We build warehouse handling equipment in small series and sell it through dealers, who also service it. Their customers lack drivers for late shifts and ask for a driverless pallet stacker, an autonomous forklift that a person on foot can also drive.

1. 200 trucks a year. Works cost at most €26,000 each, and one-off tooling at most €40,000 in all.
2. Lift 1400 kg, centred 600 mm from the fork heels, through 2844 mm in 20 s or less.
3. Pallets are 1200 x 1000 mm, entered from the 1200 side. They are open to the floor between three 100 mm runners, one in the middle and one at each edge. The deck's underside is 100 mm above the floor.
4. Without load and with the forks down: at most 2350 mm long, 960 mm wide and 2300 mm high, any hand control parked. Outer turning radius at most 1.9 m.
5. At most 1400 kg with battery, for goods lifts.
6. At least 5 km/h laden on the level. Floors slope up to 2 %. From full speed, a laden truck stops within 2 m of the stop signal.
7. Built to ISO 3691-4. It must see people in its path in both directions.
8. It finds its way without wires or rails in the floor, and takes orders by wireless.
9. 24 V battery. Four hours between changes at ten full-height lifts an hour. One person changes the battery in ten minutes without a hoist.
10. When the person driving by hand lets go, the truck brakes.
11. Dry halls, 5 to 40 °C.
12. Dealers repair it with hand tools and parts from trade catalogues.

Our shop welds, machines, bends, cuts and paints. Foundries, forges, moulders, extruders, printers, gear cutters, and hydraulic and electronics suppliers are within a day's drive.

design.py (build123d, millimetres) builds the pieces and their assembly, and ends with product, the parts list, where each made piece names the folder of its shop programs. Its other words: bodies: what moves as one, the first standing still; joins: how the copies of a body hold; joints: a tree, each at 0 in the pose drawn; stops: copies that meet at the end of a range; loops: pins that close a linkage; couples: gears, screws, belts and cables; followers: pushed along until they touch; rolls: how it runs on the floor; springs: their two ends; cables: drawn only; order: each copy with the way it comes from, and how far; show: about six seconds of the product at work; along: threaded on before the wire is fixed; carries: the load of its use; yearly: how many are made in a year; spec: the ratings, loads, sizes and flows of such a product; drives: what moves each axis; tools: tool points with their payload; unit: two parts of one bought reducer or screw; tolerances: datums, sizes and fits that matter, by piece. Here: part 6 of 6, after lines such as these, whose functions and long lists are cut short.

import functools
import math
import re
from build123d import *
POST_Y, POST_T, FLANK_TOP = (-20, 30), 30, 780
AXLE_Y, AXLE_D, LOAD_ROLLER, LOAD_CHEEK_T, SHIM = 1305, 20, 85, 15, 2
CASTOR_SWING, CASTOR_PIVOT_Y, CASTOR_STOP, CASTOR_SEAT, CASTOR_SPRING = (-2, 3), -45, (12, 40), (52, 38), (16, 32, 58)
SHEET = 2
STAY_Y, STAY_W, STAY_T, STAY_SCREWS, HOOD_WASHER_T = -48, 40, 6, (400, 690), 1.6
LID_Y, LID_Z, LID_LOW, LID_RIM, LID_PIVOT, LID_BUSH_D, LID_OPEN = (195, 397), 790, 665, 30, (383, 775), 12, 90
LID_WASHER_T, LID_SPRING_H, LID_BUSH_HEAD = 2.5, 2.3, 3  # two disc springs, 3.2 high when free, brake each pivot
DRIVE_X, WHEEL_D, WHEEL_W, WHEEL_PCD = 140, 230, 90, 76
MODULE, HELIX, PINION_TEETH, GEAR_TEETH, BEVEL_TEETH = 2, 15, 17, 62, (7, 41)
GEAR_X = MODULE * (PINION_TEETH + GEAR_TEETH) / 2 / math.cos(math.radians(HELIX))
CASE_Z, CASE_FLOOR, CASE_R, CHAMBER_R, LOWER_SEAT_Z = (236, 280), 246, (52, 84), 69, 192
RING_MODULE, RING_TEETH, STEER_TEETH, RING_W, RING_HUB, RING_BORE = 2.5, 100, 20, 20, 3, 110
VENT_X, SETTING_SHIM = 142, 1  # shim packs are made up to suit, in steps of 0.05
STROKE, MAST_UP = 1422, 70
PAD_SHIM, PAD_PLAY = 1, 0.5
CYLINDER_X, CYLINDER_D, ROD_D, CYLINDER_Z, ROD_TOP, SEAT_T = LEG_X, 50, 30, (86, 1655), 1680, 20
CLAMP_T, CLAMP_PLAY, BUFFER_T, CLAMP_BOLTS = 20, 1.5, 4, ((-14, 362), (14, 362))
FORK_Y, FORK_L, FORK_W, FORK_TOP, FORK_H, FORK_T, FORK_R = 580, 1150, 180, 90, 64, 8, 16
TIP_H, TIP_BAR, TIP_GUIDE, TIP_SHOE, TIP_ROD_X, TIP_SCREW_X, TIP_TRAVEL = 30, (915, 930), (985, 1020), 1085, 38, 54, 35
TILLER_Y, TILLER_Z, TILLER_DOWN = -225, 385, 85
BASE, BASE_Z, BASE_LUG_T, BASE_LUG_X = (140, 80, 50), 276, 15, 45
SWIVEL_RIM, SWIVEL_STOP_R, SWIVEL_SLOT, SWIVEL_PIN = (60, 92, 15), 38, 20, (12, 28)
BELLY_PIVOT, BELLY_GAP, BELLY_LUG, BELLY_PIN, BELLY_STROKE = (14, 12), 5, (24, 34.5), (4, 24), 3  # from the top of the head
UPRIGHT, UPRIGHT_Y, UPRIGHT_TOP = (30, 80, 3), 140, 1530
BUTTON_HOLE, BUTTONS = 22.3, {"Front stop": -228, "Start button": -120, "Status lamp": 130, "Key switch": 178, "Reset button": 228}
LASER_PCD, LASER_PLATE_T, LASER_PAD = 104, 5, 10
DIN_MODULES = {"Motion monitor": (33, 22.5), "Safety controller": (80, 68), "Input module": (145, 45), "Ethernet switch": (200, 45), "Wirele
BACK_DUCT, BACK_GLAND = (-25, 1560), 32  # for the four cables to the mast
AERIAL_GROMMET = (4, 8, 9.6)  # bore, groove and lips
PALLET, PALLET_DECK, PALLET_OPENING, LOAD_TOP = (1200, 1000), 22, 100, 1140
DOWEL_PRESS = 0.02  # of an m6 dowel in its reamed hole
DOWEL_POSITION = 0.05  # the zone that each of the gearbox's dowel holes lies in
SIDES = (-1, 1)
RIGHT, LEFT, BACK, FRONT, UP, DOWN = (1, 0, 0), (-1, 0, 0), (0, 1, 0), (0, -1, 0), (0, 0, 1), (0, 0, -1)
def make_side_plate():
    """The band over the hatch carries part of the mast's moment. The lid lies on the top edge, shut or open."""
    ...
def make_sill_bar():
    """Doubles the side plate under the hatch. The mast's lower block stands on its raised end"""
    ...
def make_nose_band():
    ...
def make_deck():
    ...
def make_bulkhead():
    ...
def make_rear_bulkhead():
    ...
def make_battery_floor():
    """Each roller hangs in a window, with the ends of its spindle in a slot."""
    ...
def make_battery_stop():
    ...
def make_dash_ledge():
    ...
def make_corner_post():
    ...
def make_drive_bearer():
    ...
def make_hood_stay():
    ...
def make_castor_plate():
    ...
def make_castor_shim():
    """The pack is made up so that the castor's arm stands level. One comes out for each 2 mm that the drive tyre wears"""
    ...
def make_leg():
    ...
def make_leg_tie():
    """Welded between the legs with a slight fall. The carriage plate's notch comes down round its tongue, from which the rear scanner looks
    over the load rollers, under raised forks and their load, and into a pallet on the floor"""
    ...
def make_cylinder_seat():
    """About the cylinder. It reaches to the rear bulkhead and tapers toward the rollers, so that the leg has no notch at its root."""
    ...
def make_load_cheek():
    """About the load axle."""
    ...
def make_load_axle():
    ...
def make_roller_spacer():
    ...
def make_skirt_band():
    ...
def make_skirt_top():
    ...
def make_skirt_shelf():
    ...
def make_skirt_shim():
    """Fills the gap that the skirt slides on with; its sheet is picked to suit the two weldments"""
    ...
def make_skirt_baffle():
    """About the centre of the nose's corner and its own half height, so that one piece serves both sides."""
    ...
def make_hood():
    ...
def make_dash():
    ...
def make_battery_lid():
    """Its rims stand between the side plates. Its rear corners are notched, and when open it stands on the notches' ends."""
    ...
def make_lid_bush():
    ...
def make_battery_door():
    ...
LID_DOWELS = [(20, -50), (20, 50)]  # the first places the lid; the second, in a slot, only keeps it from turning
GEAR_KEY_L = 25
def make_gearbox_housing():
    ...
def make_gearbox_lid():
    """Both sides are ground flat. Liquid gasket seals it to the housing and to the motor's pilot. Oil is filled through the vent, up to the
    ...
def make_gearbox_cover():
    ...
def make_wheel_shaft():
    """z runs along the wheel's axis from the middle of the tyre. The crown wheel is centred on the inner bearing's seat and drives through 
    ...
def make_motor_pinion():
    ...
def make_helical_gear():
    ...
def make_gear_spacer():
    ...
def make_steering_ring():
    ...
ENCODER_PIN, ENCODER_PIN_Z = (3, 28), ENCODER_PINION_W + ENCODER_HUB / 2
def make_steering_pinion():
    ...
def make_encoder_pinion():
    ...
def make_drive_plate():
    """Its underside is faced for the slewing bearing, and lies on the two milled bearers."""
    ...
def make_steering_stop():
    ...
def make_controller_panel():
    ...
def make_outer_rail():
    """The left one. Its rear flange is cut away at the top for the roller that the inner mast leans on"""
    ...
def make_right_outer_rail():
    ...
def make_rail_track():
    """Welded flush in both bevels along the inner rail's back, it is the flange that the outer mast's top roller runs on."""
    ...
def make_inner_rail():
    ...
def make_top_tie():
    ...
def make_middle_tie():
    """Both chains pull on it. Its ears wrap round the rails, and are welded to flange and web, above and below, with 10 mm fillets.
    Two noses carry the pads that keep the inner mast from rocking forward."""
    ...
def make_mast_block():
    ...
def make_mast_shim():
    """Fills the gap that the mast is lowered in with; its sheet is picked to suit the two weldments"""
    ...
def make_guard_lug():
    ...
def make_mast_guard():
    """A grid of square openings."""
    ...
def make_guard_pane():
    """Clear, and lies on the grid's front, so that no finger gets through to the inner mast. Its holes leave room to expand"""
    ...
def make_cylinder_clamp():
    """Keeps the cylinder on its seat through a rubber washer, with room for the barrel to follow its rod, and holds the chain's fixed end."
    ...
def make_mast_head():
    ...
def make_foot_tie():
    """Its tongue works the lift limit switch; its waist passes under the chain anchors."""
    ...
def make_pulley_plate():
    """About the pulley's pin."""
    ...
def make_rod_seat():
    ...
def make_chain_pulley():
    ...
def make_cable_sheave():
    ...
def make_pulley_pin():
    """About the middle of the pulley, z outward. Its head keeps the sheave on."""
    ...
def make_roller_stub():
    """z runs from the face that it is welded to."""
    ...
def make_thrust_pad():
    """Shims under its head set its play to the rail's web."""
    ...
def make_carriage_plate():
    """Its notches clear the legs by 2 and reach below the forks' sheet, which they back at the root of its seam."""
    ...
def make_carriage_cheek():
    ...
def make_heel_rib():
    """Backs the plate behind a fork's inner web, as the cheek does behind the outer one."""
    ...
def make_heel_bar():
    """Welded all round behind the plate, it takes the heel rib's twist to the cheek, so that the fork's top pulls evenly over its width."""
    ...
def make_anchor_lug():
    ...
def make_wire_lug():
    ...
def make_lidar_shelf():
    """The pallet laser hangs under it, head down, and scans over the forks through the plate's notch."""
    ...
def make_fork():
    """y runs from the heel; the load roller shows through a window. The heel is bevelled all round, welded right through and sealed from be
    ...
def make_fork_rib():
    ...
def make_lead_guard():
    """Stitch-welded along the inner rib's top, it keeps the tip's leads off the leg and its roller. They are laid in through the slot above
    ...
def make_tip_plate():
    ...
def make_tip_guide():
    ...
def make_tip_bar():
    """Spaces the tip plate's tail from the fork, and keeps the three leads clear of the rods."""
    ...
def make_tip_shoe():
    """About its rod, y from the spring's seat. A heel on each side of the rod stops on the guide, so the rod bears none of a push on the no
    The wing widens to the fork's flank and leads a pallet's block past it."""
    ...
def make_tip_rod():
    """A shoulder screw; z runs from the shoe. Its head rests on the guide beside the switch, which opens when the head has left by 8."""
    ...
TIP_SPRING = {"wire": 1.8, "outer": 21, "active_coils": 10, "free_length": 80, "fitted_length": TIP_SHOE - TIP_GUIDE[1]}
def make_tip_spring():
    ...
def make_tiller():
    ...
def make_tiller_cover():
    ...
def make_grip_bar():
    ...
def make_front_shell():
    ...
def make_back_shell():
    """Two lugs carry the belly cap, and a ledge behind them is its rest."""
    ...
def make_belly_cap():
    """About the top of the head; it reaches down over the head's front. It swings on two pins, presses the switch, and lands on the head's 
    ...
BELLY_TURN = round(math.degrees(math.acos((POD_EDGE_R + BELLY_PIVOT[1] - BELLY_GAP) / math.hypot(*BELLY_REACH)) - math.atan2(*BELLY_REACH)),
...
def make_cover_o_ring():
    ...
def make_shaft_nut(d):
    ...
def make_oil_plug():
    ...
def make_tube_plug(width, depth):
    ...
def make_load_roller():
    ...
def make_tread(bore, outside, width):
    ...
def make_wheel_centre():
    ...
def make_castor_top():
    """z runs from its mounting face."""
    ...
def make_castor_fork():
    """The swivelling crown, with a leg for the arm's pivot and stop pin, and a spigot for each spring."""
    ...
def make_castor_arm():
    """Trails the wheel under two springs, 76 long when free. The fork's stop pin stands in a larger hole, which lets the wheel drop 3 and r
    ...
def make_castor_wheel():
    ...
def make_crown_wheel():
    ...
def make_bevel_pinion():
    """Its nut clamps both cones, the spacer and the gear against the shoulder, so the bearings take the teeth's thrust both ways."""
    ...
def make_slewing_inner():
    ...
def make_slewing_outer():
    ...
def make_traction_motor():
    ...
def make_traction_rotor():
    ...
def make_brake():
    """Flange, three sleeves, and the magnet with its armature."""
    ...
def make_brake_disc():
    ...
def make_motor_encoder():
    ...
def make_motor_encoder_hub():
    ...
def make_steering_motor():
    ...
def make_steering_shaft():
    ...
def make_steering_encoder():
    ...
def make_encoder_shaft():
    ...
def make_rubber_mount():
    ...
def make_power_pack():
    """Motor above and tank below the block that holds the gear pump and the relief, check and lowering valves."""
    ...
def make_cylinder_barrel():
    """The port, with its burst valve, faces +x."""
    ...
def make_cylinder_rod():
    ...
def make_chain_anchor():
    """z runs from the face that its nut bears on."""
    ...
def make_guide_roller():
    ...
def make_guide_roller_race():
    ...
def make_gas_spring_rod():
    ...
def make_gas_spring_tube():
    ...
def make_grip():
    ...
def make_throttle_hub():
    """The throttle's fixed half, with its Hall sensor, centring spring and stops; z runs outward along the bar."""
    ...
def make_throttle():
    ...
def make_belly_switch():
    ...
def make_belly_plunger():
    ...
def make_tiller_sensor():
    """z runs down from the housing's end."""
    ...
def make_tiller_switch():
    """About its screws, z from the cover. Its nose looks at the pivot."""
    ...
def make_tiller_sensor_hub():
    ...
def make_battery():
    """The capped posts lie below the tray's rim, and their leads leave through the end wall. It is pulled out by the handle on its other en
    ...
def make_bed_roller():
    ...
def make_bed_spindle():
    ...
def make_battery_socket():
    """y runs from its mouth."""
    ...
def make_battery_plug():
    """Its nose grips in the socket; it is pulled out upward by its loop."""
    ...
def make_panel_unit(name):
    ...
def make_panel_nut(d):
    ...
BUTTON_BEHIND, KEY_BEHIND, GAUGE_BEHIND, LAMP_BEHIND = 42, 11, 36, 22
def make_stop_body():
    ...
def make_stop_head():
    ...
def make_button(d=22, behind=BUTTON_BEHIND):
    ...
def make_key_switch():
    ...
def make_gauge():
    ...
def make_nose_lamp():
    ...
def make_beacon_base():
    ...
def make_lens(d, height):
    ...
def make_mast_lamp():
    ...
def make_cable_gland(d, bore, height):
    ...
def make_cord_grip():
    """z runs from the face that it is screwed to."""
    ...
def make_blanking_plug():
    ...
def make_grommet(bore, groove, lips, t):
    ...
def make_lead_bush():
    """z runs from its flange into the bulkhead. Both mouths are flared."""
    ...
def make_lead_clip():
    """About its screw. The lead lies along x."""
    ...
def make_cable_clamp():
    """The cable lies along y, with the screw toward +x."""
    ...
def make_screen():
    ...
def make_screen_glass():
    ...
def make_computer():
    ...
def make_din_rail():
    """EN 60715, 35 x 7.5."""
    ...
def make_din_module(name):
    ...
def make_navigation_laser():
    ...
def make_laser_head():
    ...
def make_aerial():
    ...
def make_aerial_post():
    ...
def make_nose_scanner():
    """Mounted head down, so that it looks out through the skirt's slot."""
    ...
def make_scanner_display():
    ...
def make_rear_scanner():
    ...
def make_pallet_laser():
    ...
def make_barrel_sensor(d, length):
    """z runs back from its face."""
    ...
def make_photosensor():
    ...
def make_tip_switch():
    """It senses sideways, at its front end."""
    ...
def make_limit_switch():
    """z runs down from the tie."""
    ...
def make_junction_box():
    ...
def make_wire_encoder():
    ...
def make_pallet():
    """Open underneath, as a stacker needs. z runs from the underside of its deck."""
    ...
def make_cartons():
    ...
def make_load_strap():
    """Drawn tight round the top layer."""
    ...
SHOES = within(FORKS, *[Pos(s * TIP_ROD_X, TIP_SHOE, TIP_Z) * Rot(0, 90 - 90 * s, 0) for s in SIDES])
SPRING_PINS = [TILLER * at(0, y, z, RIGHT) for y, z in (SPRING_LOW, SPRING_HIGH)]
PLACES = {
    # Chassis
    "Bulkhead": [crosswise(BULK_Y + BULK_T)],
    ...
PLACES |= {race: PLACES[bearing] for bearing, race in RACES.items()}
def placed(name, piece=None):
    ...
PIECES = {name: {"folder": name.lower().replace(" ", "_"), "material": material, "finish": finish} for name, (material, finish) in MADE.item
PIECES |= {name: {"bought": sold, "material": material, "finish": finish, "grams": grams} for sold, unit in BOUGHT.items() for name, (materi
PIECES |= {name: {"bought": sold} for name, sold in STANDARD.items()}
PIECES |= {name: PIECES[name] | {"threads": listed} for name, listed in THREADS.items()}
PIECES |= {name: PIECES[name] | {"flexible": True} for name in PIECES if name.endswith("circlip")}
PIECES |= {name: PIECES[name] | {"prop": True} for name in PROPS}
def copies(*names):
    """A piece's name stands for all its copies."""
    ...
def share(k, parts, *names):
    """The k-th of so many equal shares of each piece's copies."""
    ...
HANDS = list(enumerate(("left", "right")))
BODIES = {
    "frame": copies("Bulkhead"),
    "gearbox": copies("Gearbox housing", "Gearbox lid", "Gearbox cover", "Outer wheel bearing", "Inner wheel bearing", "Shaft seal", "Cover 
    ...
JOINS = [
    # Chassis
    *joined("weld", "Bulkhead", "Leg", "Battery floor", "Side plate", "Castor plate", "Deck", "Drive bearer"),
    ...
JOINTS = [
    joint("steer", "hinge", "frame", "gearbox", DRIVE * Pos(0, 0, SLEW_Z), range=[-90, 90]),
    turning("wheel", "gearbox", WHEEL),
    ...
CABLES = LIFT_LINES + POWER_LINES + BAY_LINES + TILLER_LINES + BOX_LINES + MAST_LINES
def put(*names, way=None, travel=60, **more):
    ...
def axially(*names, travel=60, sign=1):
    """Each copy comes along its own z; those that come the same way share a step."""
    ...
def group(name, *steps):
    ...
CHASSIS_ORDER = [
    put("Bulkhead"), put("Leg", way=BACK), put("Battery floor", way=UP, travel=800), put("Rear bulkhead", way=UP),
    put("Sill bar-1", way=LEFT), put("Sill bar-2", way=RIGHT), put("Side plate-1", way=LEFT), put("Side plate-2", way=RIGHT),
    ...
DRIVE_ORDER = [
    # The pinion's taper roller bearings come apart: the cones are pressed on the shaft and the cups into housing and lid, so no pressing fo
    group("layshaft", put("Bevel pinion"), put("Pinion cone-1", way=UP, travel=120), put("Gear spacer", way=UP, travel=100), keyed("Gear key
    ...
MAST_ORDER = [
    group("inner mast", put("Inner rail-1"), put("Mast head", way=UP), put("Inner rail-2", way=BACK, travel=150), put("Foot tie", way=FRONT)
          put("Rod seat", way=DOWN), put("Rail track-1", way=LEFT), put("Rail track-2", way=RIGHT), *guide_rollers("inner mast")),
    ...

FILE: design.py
TILLER_ORDER = [
    group("tiller base", put("Tiller base"), put("Tiller spindle", way=DOWN), put("Base lug", way=UP), put("Tiller cam", way=UP), put("Swivel pin", way=DOWN), *axially("Pivot bush")),
    group("back shell", put("Back shell"), *axially("Head key"), *axially("Head key nut")),
    group("head", put("Front shell"), put("Belly switch", "Belly plunger", way=BACK), put("@back shell", way=BACK), *axially("Shell screw"), put("Belly cap", way=UP),
          *axially("Belly pin")),
    group("arm", put("Tiller"), put("@head", way=UP, travel=130), *[put(*share(k, 2, "Throttle hub", "Throttle"), way=UP) for k, _ in HANDS], put("Grip", way=UP),
          put("Grip bar", way=RIGHT, travel=420), *axially("Bar screw", "Throttle screw")),
    group("tiller cover", put("Tiller cover"), *axially("Cord grip", "Tiller switch"), *axially("Cord grip screw", "Tiller switch screw")),
    group("tiller", put("Tiller housing"), put("Spindle bearing-1", "Spindle bearing race-1", way=UP), put("Spindle bearing-2", "Spindle bearing race-2", way=DOWN),
          put("@tiller base", way=UP, travel=140), put("Spindle circlip", way=DOWN), put("Tiller sensor", "Tiller sensor hub", way=DOWN), *axially("Tiller sensor screw", "Hub screw-2"),
          put("Gas spring rod", "Gas spring tube", way=FRONT), put("Lower sleeve", way=FRONT), put("Spring pin-1", way=RIGHT, travel=100),
          put("@arm", way=FRONT, travel=120), put("Tiller pin", way=RIGHT, travel=200), *axially("Tiller circlip"), put("Upper sleeve", way=BACK),
          put("Spring pin-2", way=RIGHT, travel=140), *axially("Pin screw"), put("@tiller cover", way=BACK), *axially("Tiller cover screw")),
    put("@tiller", way=UP, travel=140), *axially("Housing screw"),
]

COVER_ORDER = [
    group("skirt", put("Skirt band"), put("Skirt top", way=UP), put("Skirt shelf", way=BACK, travel=400), put("Skirt baffle", way=BACK, travel=400),
          put("Nose lamp", way=UP), put("Nose lamp nut", way=DOWN, travel=30), put("Nose scanner", "Scanner display", way=BACK, travel=400), *axially("Scanner screw")),
    put("@skirt", way=FRONT, travel=400), put("Skirt shim", way=BACK, travel=80), *axially("Skirt side screw"),
    group("hood", put("Hood"), *axially("Gauge"), *axially("Gauge nut")),
    put("@hood", way=UP, travel=560), *axially("Hood washer"), *axially("Hood screw", "Skirt top screw"),
]

BOX_ORDER = [
    *[group(f"{hand} upright", put(f"Upright-{k + 1}"), *axially(*share(k, 2, "Upright sleeve")), put(f"Upright foot-{k + 1}", way=(SIDES[k], 0, 0)), put(*fitting, way=(SIDES[k], 0, 0)),
            put(f"Button nut-{len(BUTTONS) + k + 1}", way=(-SIDES[k], 0, 0)), put(f"Upright plug-{k + 1}", way=UP))
      for (k, hand), fitting in zip(HANDS, (("Stop button-2", "Stop button head-2"), ("Blanking plug-1",)))],
    group("electronics", put("Box back"), put("Standoff", "Back gland", way=BACK), put("Interface board", "Computer", "DIN rail", "Back gland nut", way=FRONT),
          *axially("Board screw", "Computer screw", "Rail screw"), put(*DIN_MODULES, way=FRONT)),
    group("laser pole", put("Laser pole"), put("Pole foot", way=DOWN), put("Laser plate", way=UP), put("Levelling spring", way=UP), put("Navigation laser", "Laser head", way=UP),
          *axially("Levelling screw")),
    group("aerial", put("Aerial"), put("Aerial post", way=DOWN)),
    group("box front", put("Box front"), put("Fascia", way=FRONT), put("Screen", "Screen glass", way=FRONT), *axially("Screen screw"), put("Stop button-1", "Stop button head-1", way=FRONT),
          put(*list(BUTTONS)[1:], way=FRONT), *axially(*copies("Button nut")[:len(BUTTONS)])),
    group("control box", put("Box shell"), *axially("Clinch nut"), put("Pole backing", way=FRONT, travel=200), put("Box side-1", way=LEFT), put("Box side-2", way=RIGHT),
          put("Stop button-3", "Stop button head-3", way=RIGHT), put("Blanking plug-2", way=LEFT), put("Beacon", "Beacon lens", way=UP), put("Cable gland", "Aerial grommet", way=UP),
          *axially(*copies("Button nut")[len(BUTTONS) + 2:]), put("@aerial", way=UP), *axially("Aerial screw"), put("@laser pole", way=UP), *axially("Pole bolt"), *axially("Pole nut"),
          put("@electronics", way=BACK, travel=120), *axially("Back screw")),
    # Each upright is laid against the chassis from its own side.
    put("@right upright", way=RIGHT), *axially(*share(1, 2, "Foot screw")), put("@control box", way=UP, travel=300), *axially(*share(1, 2, "Box bolt")), *axially(*share(1, 2, "Box nut")),
    put("@left upright", way=LEFT), *axially(*share(0, 2, "Foot screw", "Box bolt")), *axially(*share(0, 2, "Box nut")), put("@box front", way=FRONT), *axially("Front screw"),
]

ORDER = [
    *CHASSIS_ORDER, *TILLER_ORDER, *DRIVE_ORDER, *MAST_ORDER, *COVER_ORDER,
    put("Dash", way=UP), *axially("Dash screw"), *BOX_ORDER,
    put("Battery", way=LEFT, travel=750),
    *[put(*share(k, 2, name), path=[[0, 0, 45], [120 * SIDES[k], 0, 0]]) for name in ("Battery stop", "Battery stop bolt") for k, _ in HANDS],
    put("Battery plug", path=[[0, 0, 40], [0, 60, 0], [0, 0, 240]]), put("Battery door-1", way=LEFT), put("Battery door-2", way=RIGHT), *axially("Door screw"),
    *axially("Lid washer"), put("Battery lid", path=[[0, 0, 135], [900, 0, 0]]), *axially("Lid spring"), *axially("Lid bush"), *axially("Lid pivot screw"),
    put("Pallet", way=UP, travel=120), put("Cartons", way=UP), put("Load strap", in_place="tied"),
]

if __name__ == "__main__":
    assembly = Compound(children=[
        *placed("Bulkhead", make_bulkhead()),  # Bulkhead
        *placed("Leg", make_leg()),  # Leg
        *placed("Battery floor", make_battery_floor()),  # Battery floor
        *placed("Rear bulkhead", make_rear_bulkhead()),  # Rear bulkhead
        *placed("Sill bar", make_sill_bar()),  # Sill bar
        *placed("Side plate", make_side_plate()),  # Side plate
        *placed("Nose band", make_nose_band()),  # Nose band
        *placed("Castor plate", make_castor_plate()),  # Castor plate
        *placed("Deck", make_deck()),  # Deck

        *placed("Corner post", make_corner_post()),  # Corner post
        *placed("Post plug", make_tube_plug(POST_T, POST_Y[1] - POST_Y[0])),  # Post plug
        *placed("Drive bearer", make_drive_bearer()),  # Drive bearer
        *placed("Hood stay", make_hood_stay()),  # Hood stay
        *placed("Dash ledge", make_dash_ledge()),  # Dash ledge
        *placed("Leg tie", make_leg_tie()),  # Leg tie
        *placed("Rear scanner", make_rear_scanner()),  # Rear scanner
        *placed("Rear scanner screw"),  # Rear scanner screw
        *placed("Cylinder seat", make_cylinder_seat()),  # Cylinder seat
        *placed("Load cheek", make_load_cheek()),  # Load cheek
        *placed("Load roller", make_load_roller()),  # Load roller
        *placed("Load roller tread", make_tread(62, LOAD_ROLLER, LOAD_ROLLER)),  # Load roller tread
        *placed("Roller spacer", make_roller_spacer()),  # Roller spacer
        *placed("Load axle", make_load_axle()),  # Load axle
        *placed("Roller bearing", make_ball_outer(6204)),  # Roller bearing
        *placed("Roller bearing race", make_ball_inner(6204)),  # Roller bearing race
        *placed("Roller shim", make_ring(20.1, 28, SHIM)),  # Roller shim
        *placed("Axle pin", make_spring_pin(6, 50)),  # Axle pin
        *placed("Castor top", make_castor_top()),  # Castor top
        *placed("Castor fork", make_castor_fork()),  # Castor fork
        *placed("Castor arm", make_castor_arm()),  # Castor arm
        *placed("Castor spring", make_ring(*CASTOR_SPRING)),  # Castor spring
        *placed("Castor shim", make_castor_shim()),  # Castor shim
        *placed("Castor wheel", make_castor_wheel()),  # Castor wheel
        *placed("Castor bolt"),  # Castor bolt
        *placed("Gearbox housing", make_gearbox_housing()),  # Gearbox housing
        *placed("Gearbox lid", make_gearbox_lid()),  # Gearbox lid
        *placed("Gearbox cover", make_gearbox_cover()),  # Gearbox cover
        *placed("Wheel shaft", make_wheel_shaft()),  # Wheel shaft
        *placed("Wheel centre", make_wheel_centre()),  # Wheel centre
        *placed("Tyre", make_tread(190, WHEEL_D, WHEEL_W)),  # Tyre
        *placed("Crown wheel", make_crown_wheel()),  # Crown wheel
        *placed("Outer wheel bearing", make_taper_cup(30207)),  # Outer wheel bearing
        *placed("Outer wheel cone", make_taper_cone(30207)),  # Outer wheel cone
        *placed("Inner wheel bearing", make_taper_cup(30206)),  # Inner wheel bearing
        *placed("Inner wheel cone", make_taper_cone(30206)),  # Inner wheel cone
        *placed("Shaft seal", make_shaft_seal()),  # Shaft seal
        *placed("Crown shim", make_ring(30.1, 42, SETTING_SHIM)),  # Crown shim
        *placed("Shaft nut", make_shaft_nut(25)),  # Shaft nut
        *placed("Cover ring", make_cover_o_ring()),  # Cover ring
        *placed("Cover screw"),  # Cover screw
        *placed("Oil plug", make_oil_plug()),  # Oil plug
        *placed("Wheel bolt"),  # Wheel bolt
        *placed("Bevel pinion", make_bevel_pinion()),  # Bevel pinion
        *placed("Gear spacer", make_gear_spacer()),  # Gear spacer
        *placed("Pinion bearing", make_taper_cup(30204)),  # Pinion bearing
        *placed("Pinion cone", make_taper_cone(30204)),  # Pinion cone
        *placed("Pinion shim", make_ring(37, 46.8, SETTING_SHIM)),  # Pinion shim
        *placed("Pinion nut", make_shaft_nut(17)),  # Pinion nut
        *placed("Helical gear", make_helical_gear()),  # Helical gear
        *placed("Gear key", make_key(20, GEAR_KEY_L)),  # Gear key
        *placed("Lid dowel"),  # Lid dowel
        *placed("Lid screw"),  # Lid screw
        *placed("Vent plug", make_oil_plug()),  # Vent plug
        *placed("Steering ring", make_steering_ring()),  # Steering ring
        *placed("Slewing inner ring", make_slewing_inner()),  # Slewing inner ring
        *placed("Slewing outer ring", make_slewing_outer()),  # Slewing outer ring
        *placed("Drive plate", make_drive_plate()),  # Drive plate
        *placed("Steering stop", make_steering_stop()),  # Steering stop
        *placed("Slewing bolt"),  # Slewing bolt
        *placed("Plate bolt"),  # Plate bolt
        *placed("Traction motor", make_traction_motor()),  # Traction motor
        *placed("Traction rotor", make_traction_rotor()),  # Traction rotor
        *placed("Motor bolt"),  # Motor bolt
        *placed("Motor pinion", make_motor_pinion()),  # Motor pinion
        *placed("Pinion key", make_key(14, 20)),  # Pinion key
        *placed("Pinion circlip", make_circlip(14)),  # Pinion circlip
        *placed("Brake", make_brake()),  # Brake
        *placed("Brake disc", make_brake_disc()),  # Brake disc
        *placed("Brake key", make_key(20, 16)),  # Brake key
        *placed("Brake screw"),  # Brake screw
        *placed("Motor encoder", make_motor_encoder()),  # Motor encoder
        *placed("Motor encoder hub", make_motor_encoder_hub()),  # Motor encoder hub
        *placed("Hub screw"),  # Hub screw
        *placed("Motor encoder screw"),  # Motor encoder screw
        *placed("Steering motor", make_steering_motor()),  # Steering motor
        *placed("Steering shaft", make_steering_shaft()),  # Steering shaft
        *placed("Steering pinion", make_steering_pinion()),  # Steering pinion
        *placed("Steering key", make_key(20, 20)),  # Steering key
        *placed("Steering circlip", make_circlip(20)),  # Steering circlip
        *placed("Steering motor screw"),  # Steering motor screw
        *placed("Steering encoder", make_steering_encoder()),  # Steering encoder
        *placed("Encoder shaft", make_encoder_shaft()),  # Encoder shaft
        *placed("Encoder pinion", make_encoder_pinion()),  # Encoder pinion
        *placed("Encoder pin", make_spring_pin(*ENCODER_PIN)),  # Encoder pin
        *placed("Steering encoder screw"),  # Steering encoder screw
        *placed("Rubber mount", make_rubber_mount()),  # Rubber mount
        *placed("Pack screw"),  # Pack screw
        *placed("Power pack", make_power_pack()),  # Power pack
        *placed("Controller panel", make_controller_panel()),  # Controller panel
        *placed("Panel screw"),  # Panel screw
        *placed("Lead clip", make_lead_clip()),  # Lead clip
        *placed("Clip screw"),  # Clip screw
        *placed("Lead bush", make_lead_bush()),  # Lead bush
        *placed("Traction controller", make_panel_unit("Traction controller")),  # Traction controller
        *placed("Steering controller", make_panel_unit("Steering controller")),  # Steering controller
        *placed("Converter", make_panel_unit("Converter")),  # Converter
        *placed("Main contactor", make_panel_unit("Main contactor")),  # Main contactor
        *placed("Pump contactor", make_panel_unit("Pump contactor")),  # Pump contactor
        *placed("Fuse holder", make_panel_unit("Fuse holder")),  # Fuse holder
        *placed("Horn", make_panel_unit("Horn")),  # Horn
        *placed("Unit screw"),  # Unit screw
        *placed("Battery roller", make_bed_roller()),  # Battery roller
        *placed("Battery roller spindle", make_bed_spindle()),  # Battery roller spindle
        *placed("Battery", make_battery()),  # Battery
        *placed("Battery stop", make_battery_stop()),  # Battery stop
        *placed("Battery stop bolt"),  # Battery stop bolt
        *placed("Battery socket", make_battery_socket()),  # Battery socket
        *placed("Battery plug", make_battery_plug()),  # Battery plug
        *placed("Plug screw"),  # Plug screw
        *placed("Outer rail", make_outer_rail()),  # Outer rail
        *placed("Right outer rail", make_right_outer_rail()),  # Right outer rail
        *placed("Top tie", make_top_tie()),  # Top tie
        *placed("Middle tie", make_middle_tie()),  # Middle tie
        *placed("Mast block", make_mast_block()),  # Mast block
        *placed("Mast shim", make_mast_shim()),  # Mast shim
        *placed("Mast bolt"),  # Mast bolt
        *placed("Guard lug", make_guard_lug()),  # Guard lug
        *placed("Mast guard", make_mast_guard()),  # Mast guard
        *placed("Guard pane", make_guard_pane()),  # Guard pane
        *placed("Guard washer", make_ring(6.4, 18, HOOD_WASHER_T)),  # Guard washer
        *placed("Guard screw"),  # Guard screw
        *placed("Mast lamp", make_mast_lamp()),  # Mast lamp
        *placed("Mast lamp lens", make_lens(62, 24)),  # Mast lamp lens
        *placed("Cylinder barrel", make_cylinder_barrel()),  # Cylinder barrel
        *placed("Cylinder washer", make_ring(CYLINDER_D, 62, BUFFER_T)),  # Cylinder washer
        *placed("Cylinder clamp", make_cylinder_clamp()),  # Cylinder clamp
        *placed("Clamp bolt"),  # Clamp bolt
        *placed("Chain anchor", make_chain_anchor()),  # Chain anchor
        *placed("Anchor nut"),  # Anchor nut
        *placed("Anchor lock nut"),  # Anchor lock nut
        *placed("Limit switch", make_limit_switch()),  # Limit switch
        *placed("Limit screw"),  # Limit screw
        *placed("Wire encoder", make_wire_encoder()),  # Wire encoder
        *placed("Wire encoder screw"),  # Wire encoder screw
        *placed("Inner rail", make_inner_rail()),  # Inner rail
        *placed("Rail track", make_rail_track()),  # Rail track
        *placed("Mast head", make_mast_head()),  # Mast head
        *placed("Foot tie", make_foot_tie()),  # Foot tie
        *placed("Pulley plate", make_pulley_plate()),  # Pulley plate
        *placed("Rod seat", make_rod_seat()),  # Rod seat
        *placed("Cylinder rod", make_cylinder_rod()),  # Cylinder rod
        *placed("Rod screw"),  # Rod screw
        *placed("Chain pulley", make_chain_pulley()),  # Chain pulley
        *placed("Pulley pin", make_pulley_pin()),  # Pulley pin
        *placed("Pulley bush", make_ring(25.02, 28, 30)),  # Pulley bush
        *placed("Cable sheave", make_cable_sheave()),  # Cable sheave
        *placed("Pulley circlip", make_circlip(25)),  # Pulley circlip
        *placed("Roller stub", make_roller_stub()),  # Roller stub
        *placed("Thrust pad", make_thrust_pad()),  # Thrust pad
        *placed("Pad shim", make_ring(17, 24, PAD_SHIM)),  # Pad shim
        *placed("Guide roller", make_guide_roller()),  # Guide roller
        *placed("Guide roller race", make_guide_roller_race()),  # Guide roller race
        *placed("Roller circlip", make_circlip(35)),  # Roller circlip
        *placed("Carriage plate", make_carriage_plate()),  # Carriage plate
        *placed("Carriage cheek", make_carriage_cheek()),  # Carriage cheek
        *placed("Heel rib", make_heel_rib()),  # Heel rib
        *placed("Heel bar", make_heel_bar()),  # Heel bar
        *placed("Anchor lug", make_anchor_lug()),  # Anchor lug
        *placed("Wire lug", make_wire_lug()),  # Wire lug
        *placed("Lidar shelf", make_lidar_shelf()),  # Lidar shelf
        *placed("Pallet laser", make_pallet_laser()),  # Pallet laser
        *placed("Lidar screw"),  # Lidar screw
        *placed("Junction box", make_junction_box()),  # Junction box
        *placed("Junction screw"),  # Junction screw
        *placed("Cable clamp", make_cable_clamp()),  # Cable clamp
        *placed("Cable clamp screw"),  # Cable clamp screw
        *placed("Pallet switch", make_barrel_sensor(18, 50)),  # Pallet switch
        *placed("Pallet switch nut", make_panel_nut(18)),  # Pallet switch nut
        *placed("Fork", make_fork()),  # Fork
        *placed("Fork rib", make_fork_rib()),  # Fork rib
        *placed("Lead guard", make_lead_guard()),  # Lead guard
        *placed("Tip plate", make_tip_plate()),  # Tip plate
        *placed("Tip guide", make_tip_guide()),  # Tip guide
        *placed("Tip bar", make_tip_bar()),  # Tip bar
        *placed("Tip screw"),  # Tip screw
        *placed("Tip shoe", make_tip_shoe()),  # Tip shoe
        *placed("Tip rod", make_tip_rod()),  # Tip rod
        *placed("Tip spring", make_tip_spring()),  # Tip spring
        *placed("Tip switch", make_tip_switch()),  # Tip switch
        *placed("Tip switch screw"),  # Tip switch screw
        *placed("Photosensor", make_photosensor()),  # Photosensor
        *placed("Photosensor screw"),  # Photosensor screw
        *placed("Pallet", make_pallet()),  # Pallet
        *placed("Cartons", make_cartons()),  # Cartons
        *placed("Load strap", make_load_strap()),  # Load strap
        *placed("Skirt band", make_skirt_band()),  # Skirt band
        *placed("Skirt top", make_skirt_top()),  # Skirt top
        *placed("Skirt shelf", make_skirt_shelf()),  # Skirt shelf
        *placed("Skirt shim", make_skirt_shim()),  # Skirt shim
        *placed("Skirt baffle", make_skirt_baffle()),  # Skirt baffle
        *placed("Skirt top screw"),  # Skirt top screw
        *placed("Skirt side screw"),  # Skirt side screw
        *placed("Nose scanner", make_nose_scanner()),  # Nose scanner
        *placed("Scanner display", make_scanner_display()),  # Scanner display
        *placed("Scanner screw"),  # Scanner screw
        *placed("Nose lamp", make_nose_lamp()),  # Nose lamp
        *placed("Nose lamp nut", make_panel_nut(22)),  # Nose lamp nut
        *placed("Hood", make_hood()),  # Hood
        *placed("Hood washer", make_ring(6.4, 18, HOOD_WASHER_T)),  # Hood washer
        *placed("Hood screw"),  # Hood screw
        *placed("Gauge", make_gauge()),  # Gauge
        *placed("Gauge nut", make_panel_nut(52)),  # Gauge nut
        *placed("Dash", make_dash()),  # Dash
        *placed("Dash screw"),  # Dash screw
        *placed("Battery lid", make_battery_lid()),  # Battery lid
        *placed("Lid washer"),  # Lid washer
        *placed("Lid spring", make_disc_stack(12.2, 25, 0.7, 2, LID_SPRING_H)),  # Lid spring
        *placed("Lid bush", make_lid_bush()),  # Lid bush
        *placed("Lid pivot screw"),  # Lid pivot screw
        *placed("Battery door", make_battery_door()),  # Battery door
        *placed("Door screw"),  # Door screw
        *placed("Tiller housing", make_tiller_housing()),  # Tiller housing
        *placed("Tiller spindle", make_tiller_spindle()),  # Tiller spindle
        *placed("Housing screw"),  # Housing screw
        *placed("Spindle bearing", make_ball_outer(6005)),  # Spindle bearing
        *placed("Spindle bearing race", make_ball_inner(6005)),  # Spindle bearing race
        *placed("Spindle circlip", make_circlip(25)),  # Spindle circlip
        *placed("Tiller sensor", make_tiller_sensor()),  # Tiller sensor
        *placed("Tiller sensor hub", make_tiller_sensor_hub()),  # Tiller sensor hub
        *placed("Tiller sensor screw"),  # Tiller sensor screw
        *placed("Tiller base", make_tiller_base()),  # Tiller base
        *placed("Swivel pin", make_dowel(SWIVEL_PIN[0] + DOWEL_PRESS, SWIVEL_PIN[1])),  # Swivel pin
        *placed("Base lug", make_base_lug()),  # Base lug
        *placed("Tiller cam", make_tiller_cam()),  # Tiller cam
        *placed("Pivot bush", make_flanged_bush()),  # Pivot bush
        *placed("Tiller", make_tiller()),  # Tiller
        *placed("Tiller pin", make_tiller_pin()),  # Tiller pin
        *placed("Tiller circlip", make_circlip(16)),  # Tiller circlip
        *placed("Gas spring rod", make_gas_spring_rod()),  # Gas spring rod
        *placed("Gas spring tube", make_gas_spring_tube()),  # Gas spring tube
        *placed("Spring pin", make_dowel(8, 2 * BASE_LUG_X)),  # Spring pin
        *placed("Lower sleeve", make_ring(8.2, 12, 25)),  # Lower sleeve
        *placed("Upper sleeve", make_ring(8.2, 12, 28)),  # Upper sleeve
        *placed("Tiller cover", make_tiller_cover()),  # Tiller cover
        *placed("Tiller cover screw"),  # Tiller cover screw
        *placed("Cord grip", make_cord_grip()),  # Cord grip
        *placed("Cord grip screw"),  # Cord grip screw
        *placed("Tiller switch", make_tiller_switch()),  # Tiller switch
        *placed("Tiller switch screw"),  # Tiller switch screw
        *placed("Grip bar", make_grip_bar()),  # Grip bar
        *placed("Grip", make_grip()),  # Grip
        *placed("Bar screw"),  # Bar screw
        *placed("Pin screw"),  # Pin screw
        *placed("Throttle hub", make_throttle_hub()),  # Throttle hub
        *placed("Throttle", make_throttle()),  # Throttle
        *placed("Throttle screw"),  # Throttle screw
        *placed("Front shell", make_front_shell()),  # Front shell
        *placed("Back shell", make_back_shell()),  # Back shell
        *placed("Shell screw"),  # Shell screw
        *placed("Belly switch", make_belly_switch()),  # Belly switch
        *placed("Belly plunger", make_belly_plunger()),  # Belly plunger
        *placed("Belly cap", make_belly_cap()),  # Belly cap
        *placed("Belly pin", make_spring_pin(*BELLY_PIN)),  # Belly pin
        *placed("Head key", make_button(12, KEY_BEHIND)),  # Head key
        *placed("Head key nut", make_panel_nut(12)),  # Head key nut
        *placed("Upright", make_upright()),  # Upright
        *placed("Upright plug", make_tube_plug(*UPRIGHT[:2])),  # Upright plug
        *placed("Upright sleeve", make_upright_sleeve()),  # Upright sleeve
        *placed("Upright foot", make_upright_foot()),  # Upright foot
        *placed("Foot screw"),  # Foot screw
        *placed("Box shell", make_box_shell()),  # Box shell
        *placed("Box front", make_box_front()),  # Box front
        *placed("Front screw"),  # Front screw
        *placed("Box side", make_box_side()),  # Box side
        *placed("Pole backing", make_pole_backing()),  # Pole backing
        *placed("Fascia", make_fascia()),  # Fascia
        *placed("Box bolt"),  # Box bolt
        *placed("Box nut"),  # Box nut
        *placed("Clinch nut"),  # Clinch nut
        *placed("Box back", make_box_back()),  # Box back
        *placed("Back screw"),  # Back screw
        *placed("Screen", make_screen()),  # Screen
        *placed("Screen glass", make_screen_glass()),  # Screen glass
        *placed("Screen screw"),  # Screen screw
        *placed("Stop button", make_stop_body()),  # Stop button
        *placed("Stop button head", make_stop_head()),  # Stop button head
        *placed("Blanking plug", make_blanking_plug()),  # Blanking plug
        *placed("Back gland", make_cable_gland(BACK_GLAND, 24, 14)),  # Back gland
        *placed("Back gland nut", make_panel_nut(BACK_GLAND)),  # Back gland nut
        *placed("Start button", make_button()),  # Start button
        *placed("Status lamp", make_button()),  # Status lamp
        *placed("Key switch", make_key_switch()),  # Key switch
        *placed("Reset button", make_button()),  # Reset button
        *placed("Button nut", make_panel_nut(22)),  # Button nut
        *placed("Beacon", make_beacon_base()),  # Beacon
        *placed("Beacon lens", make_lens(72, 68)),  # Beacon lens
        *placed("Cable gland", make_cable_gland(22, 10.4, 18)),  # Cable gland
        *placed("Aerial", make_aerial()),  # Aerial
        *placed("Aerial grommet", make_grommet(*AERIAL_GROMMET, SHEET)),  # Aerial grommet
        *placed("Aerial post", make_aerial_post()),  # Aerial post
        *placed("Aerial screw"),  # Aerial screw
        *placed("Pole foot", make_pole_foot()),  # Pole foot
        *placed("Laser pole", make_laser_pole()),  # Laser pole
        *placed("Laser plate", make_laser_plate()),  # Laser plate
        *placed("Pole bolt"),  # Pole bolt
        *placed("Pole nut"),  # Pole nut
        *placed("Levelling spring", make_disc_stack(6.2, 12.5, 0.7, 12, LASER_PAD)),  # Levelling spring
        *placed("Levelling screw"),  # Levelling screw
        *placed("Navigation laser", make_navigation_laser()),  # Navigation laser
        *placed("Laser head", make_laser_head()),  # Laser head
        *placed("Computer", make_computer()),  # Computer
        *placed("Computer screw"),  # Computer screw
        *placed("DIN rail", make_din_rail()),  # DIN rail
        *placed("Rail screw"),  # Rail screw
        *placed("Motion monitor", make_din_module("Motion monitor")),  # Motion monitor
        *placed("Safety controller", make_din_module("Safety controller")),  # Safety controller
        *placed("Input module", make_din_module("Input module")),  # Input module
        *placed("Ethernet switch", make_din_module("Ethernet switch")),  # Ethernet switch
        *placed("Wireless client", make_din_module("Wireless client")),  # Wireless client
        *placed("Standoff"),  # Standoff
        *placed("Interface board", make_interface_board()),  # Interface board
        *placed("Board screw"),  # Board screw
    ])

LOAD_CENTRE = [0, FORK_Y + 600, FORK_TOP + 2 * MAST_UP]
STEER_RATIO = -RING_TEETH / STEER_TEETH

product = {
    "name": "Driverless pallet stacker 1400 kg",
    "yearly": 200,
    "pieces": PIECES,
    "bodies": BODIES,
    "joins": JOINS,
    "joints": JOINTS,
    "stops": [
        *[{"joint": "castor arm", "at": end, "between": ["Castor arm-1", "Castor fork-1"]} for end in CASTOR_SWING],
        *[{"joint": "swivel", "at": 90 * s, "between": ["Swivel pin-1", "Tiller housing-1"]} for s in SIDES],
        *[{"joint": "tiller", "at": end, "between": ["Tiller-1", "Base lug-1"]} for end in (0, TILLER_DOWN)],
        *[{"joint": f"tip shoe {k + 1}", "at": end, "between": [f"{piece}-{k + 1}", f"Tip guide-{k // 2 + 1}"]} for k in range(4) for end, piece in ((0, "Tip rod"), (TIP_TRAVEL, "Tip shoe"))],
        *[{"joint": "battery lid", "at": end, "between": ["Battery lid-1", "Side plate-1"]} for end in (0, LID_OPEN)],
        *[{"joint": "belly cap", "at": end, "between": ["Belly cap-1", shell]} for end, shell in ((0, "Back shell-1"), (BELLY_TURN, "Front shell-1"))],
    ],
    "followers": [{"joint": "belly plunger", "between": ["Belly plunger-1", "Belly cap-1"], "toward": -1}],
    "loops": [{"between": ["gas spring tube", "tiller"], "at": list(SPRING_PINS[1].position), "axis": list(RIGHT)}],
    "couples": [
        {"follows": "layshaft", "drive": "wheel", "ratio": -BEVEL_TEETH[1] / BEVEL_TEETH[0], "between": ["Bevel pinion-1", "Crown wheel-1"], "unit": True},  # a lapped pair, sold without a housing
        {"follows": "rotor", "drive": "layshaft", "ratio": -GEAR_TEETH / PINION_TEETH, "between": ["Motor pinion-1", "Helical gear-1"]},
        {"follows": "steering shaft", "drive": "steer", "ratio": STEER_RATIO, "between": ["Steering pinion-1", "Steering ring-1"]},
        {"follows": "encoder shaft", "drive": "steer", "ratio": STEER_RATIO, "between": ["Encoder pinion-1", "Steering ring-1"]},
        {"follows": "forks", "drive": "lift", "ratio": 1, "cable": True},  # pulled by the two leaf chains
    ],
    "springs": [{"copy": f"Tip spring-{k + 1}", "from": ["carriage", list(place.position + Vector(0, -TIP_SPRING["fitted_length"], 0))], "to": [f"tip shoe {k + 1}", list(place.position)]}
                for k, place in enumerate(SHOES)]
    + [{"copy": copy, "from": ["castor fork", list(place.position + Vector(0, 0, CASTOR_SPRING[2]))], "to": ["castor arm", list(place.position)]}
       for copy, place in zip(copies("Castor spring"), PLACES["Castor spring"])],
    "rolls": {"along": list(FRONT), "driven_by": "wheel",
              "wheels": [["wheel", "Tyre-1"], ["castor wheel", "Castor wheel-1"], *[[f"{hand} load roller", f"Load roller tread-{k + 1}"] for k, hand in HANDS]]},
    "drives": [
        {"joint": "wheel", "by": ["Traction motor-1", "Traction rotor-1"], "rated": 100, "peak": 300, "speed": 828, "brake": True},
        {"joint": "steer", "by": ["Steering motor-1", "Steering shaft-1"], "rated": 160, "peak": 320, "speed": 90},
        {"joint": "lift", "by": ["Cylinder barrel-1", "Cylinder rod-1"], "rated": 34000, "peak": 40000, "speed": 80, "brake": True},  # two cylinders, held by the check valve and not by a brake
    ],
    "tools": [{"on": "Fork-1", "at": LOAD_CENTRE, "payload_kg": 1400}],  # the rated load centre: 600 from the heel, midway between the two forks
    # Housing and lid each have their dowel holes reamed in one set-up with the pinion's bearing seat, and the lid's slot takes up their distance, so any lid fits any housing.
    "tolerances": {name: {"datums": [[GEAR_X, CHAMBER_R + 5, face], [GEAR_X, 0, seat], [*LID_DOWELS[0], dowel]],
                          "features": [{"at": [x, y, dowel], "size": "H7", "position": DOWEL_POSITION} for x, y in reamed]}
                   for name, face, seat, dowel, reamed in (("Gearbox housing", CASE_Z[1], LOWER_SEAT_Z + 5, CASE_Z[1] - 5, LID_DOWELS), ("Gearbox lid", 0, 5, 5, LID_DOWELS[:1]))},
    # Rails
    #   Battery, 24 V 240 Ah: 350 A plug and 355 A fuse, 50 mm2. It feeds the main contactor, the converter through a 20 A fuse and the key switch through a 5 A fuse.
    #   Key line, 24 V 5 A, up and down the right upright: it turns on the converter, and wakes and precharges both motor controllers. With the key off nothing is fed.
    #   Drive rail, 24 V 350 A, behind the 500 A main contactor: traction controller, pump contactor and, through a 40 A fuse, steering controller.
    #     While the pump runs, traction draws 100 A at most, so the battery gives 100 + 170 + 32 + 12 = 314 A; without the pump, 210 + 32 + 12 = 254 A.
    #   Control rail, 24 V 12 A, from the converter, up the right upright: the interface board fuses it and shares it out. The converter cuts out when the battery is flat.
    #     Safety branch, 6.3 A slow fuse, 1.5 mm2: controller 8, input module 4, motion monitor 3, scanners 7 + 6, encoders and switches 6, brake 30, main contactor 12,
    #     and pump contactor 12 or lowering valve 20 W: 3.2 A in travel, 4.0 A at most. Computer 2.2 A of 4, network 2.1 A of 3.15, lamps 0.7 A of 1.6: 9.0 A in all.
    # Loads and inputs
    #   Traction motor, 70 A, 210 A peak: traction controller, three phases of 16 mm2 in a loop over the steering axis; brake and motor encoder beside them.
    #   Steering motor, 16 A, 32 A peak, steering encoder and tiller sensor: steering controller.
    #   Pump motor, 170 A: pump contactor, 25 mm2. Its coil, the lowering valve, horn, nose lamp, gauge and wire encoder: traction controller.
    #   Throttles, keys, belly switch and tiller switch: tiller cable, to the traction controller, which brakes when the tiller is upright or right down in manual mode.
    #   Three stop buttons, reset button, the key switch's mode contact and limit switch: input module. Nose and rear scanner: safety controller, up the left upright.
    #   Tip switches: junction box, and over the left sheave to the input module, which repeats them to the interface board.
    #   Second channels of motor, steering and wire encoder: motion monitor, which shares the safety controller's bus on the rail.
    #     It picks the scanners' fields, and trips over 0.3 m/s forks first or with the forks above 500. Forks first it trips over 0.1 m/s while the rear scanner is
    #     hidden by lowered forks or muted at a pallet or rack: the truck then stops in 15 mm, and a tip shoe has 27 left when its switch opens.
    #   A trip opens two safe outputs. One drops the main contactor, whose mirror contact is read back. The other is the torque-off line of both motor controllers
    #     and the supply of the coils of brake, pump contactor and lowering valve. Either alone stops the drives and applies the brake.
    #   Beacon, mast lamp, status lamp, start button and the truck's CAN bus: interface board, and from there to the computer, which also feeds the screen.
    #   Navigation laser, wireless client, safety controller and computer: Ethernet switch, whose leads also power the two lasers and the client. The aerial hangs on the wireless client.
    #   Pallet laser: junction box, and over the right sheave to the Ethernet switch, which also takes the rear scanner's measurements.
    "cables": CABLES,
    "order": ORDER,
    "show": [
        {"move": {"lift": (PALLET_OPENING - FORK_TOP) / 2 - MAST_UP}, "seconds": 0.4},
        {"move": {"lift": 0}, "seconds": 0.4},
        {"move": {"wheel": 400}, "seconds": 0.9},
        {"move": {"steer": 60}, "seconds": 0.5},
        {"move": {"steer": 0}, "seconds": 0.5},
        {"move": {"lift": STROKE - MAST_UP}, "seconds": 1.4},
        {"move": {"wheel": 0}, "seconds": 0.9},
        {"move": {"lift": 0}, "seconds": 1.1},
        {"move": {"tiller": 50, "swivel": 30}, "seconds": 0.5},
        {"move": {"tiller": 0, "swivel": 0}, "seconds": 0.5},
    ],
    "carries": [{"on": ["Fork-1", "Fork-2"], "newtons": 13700}],
    "spec": {"grams": 1250000, "volts": 24},
}
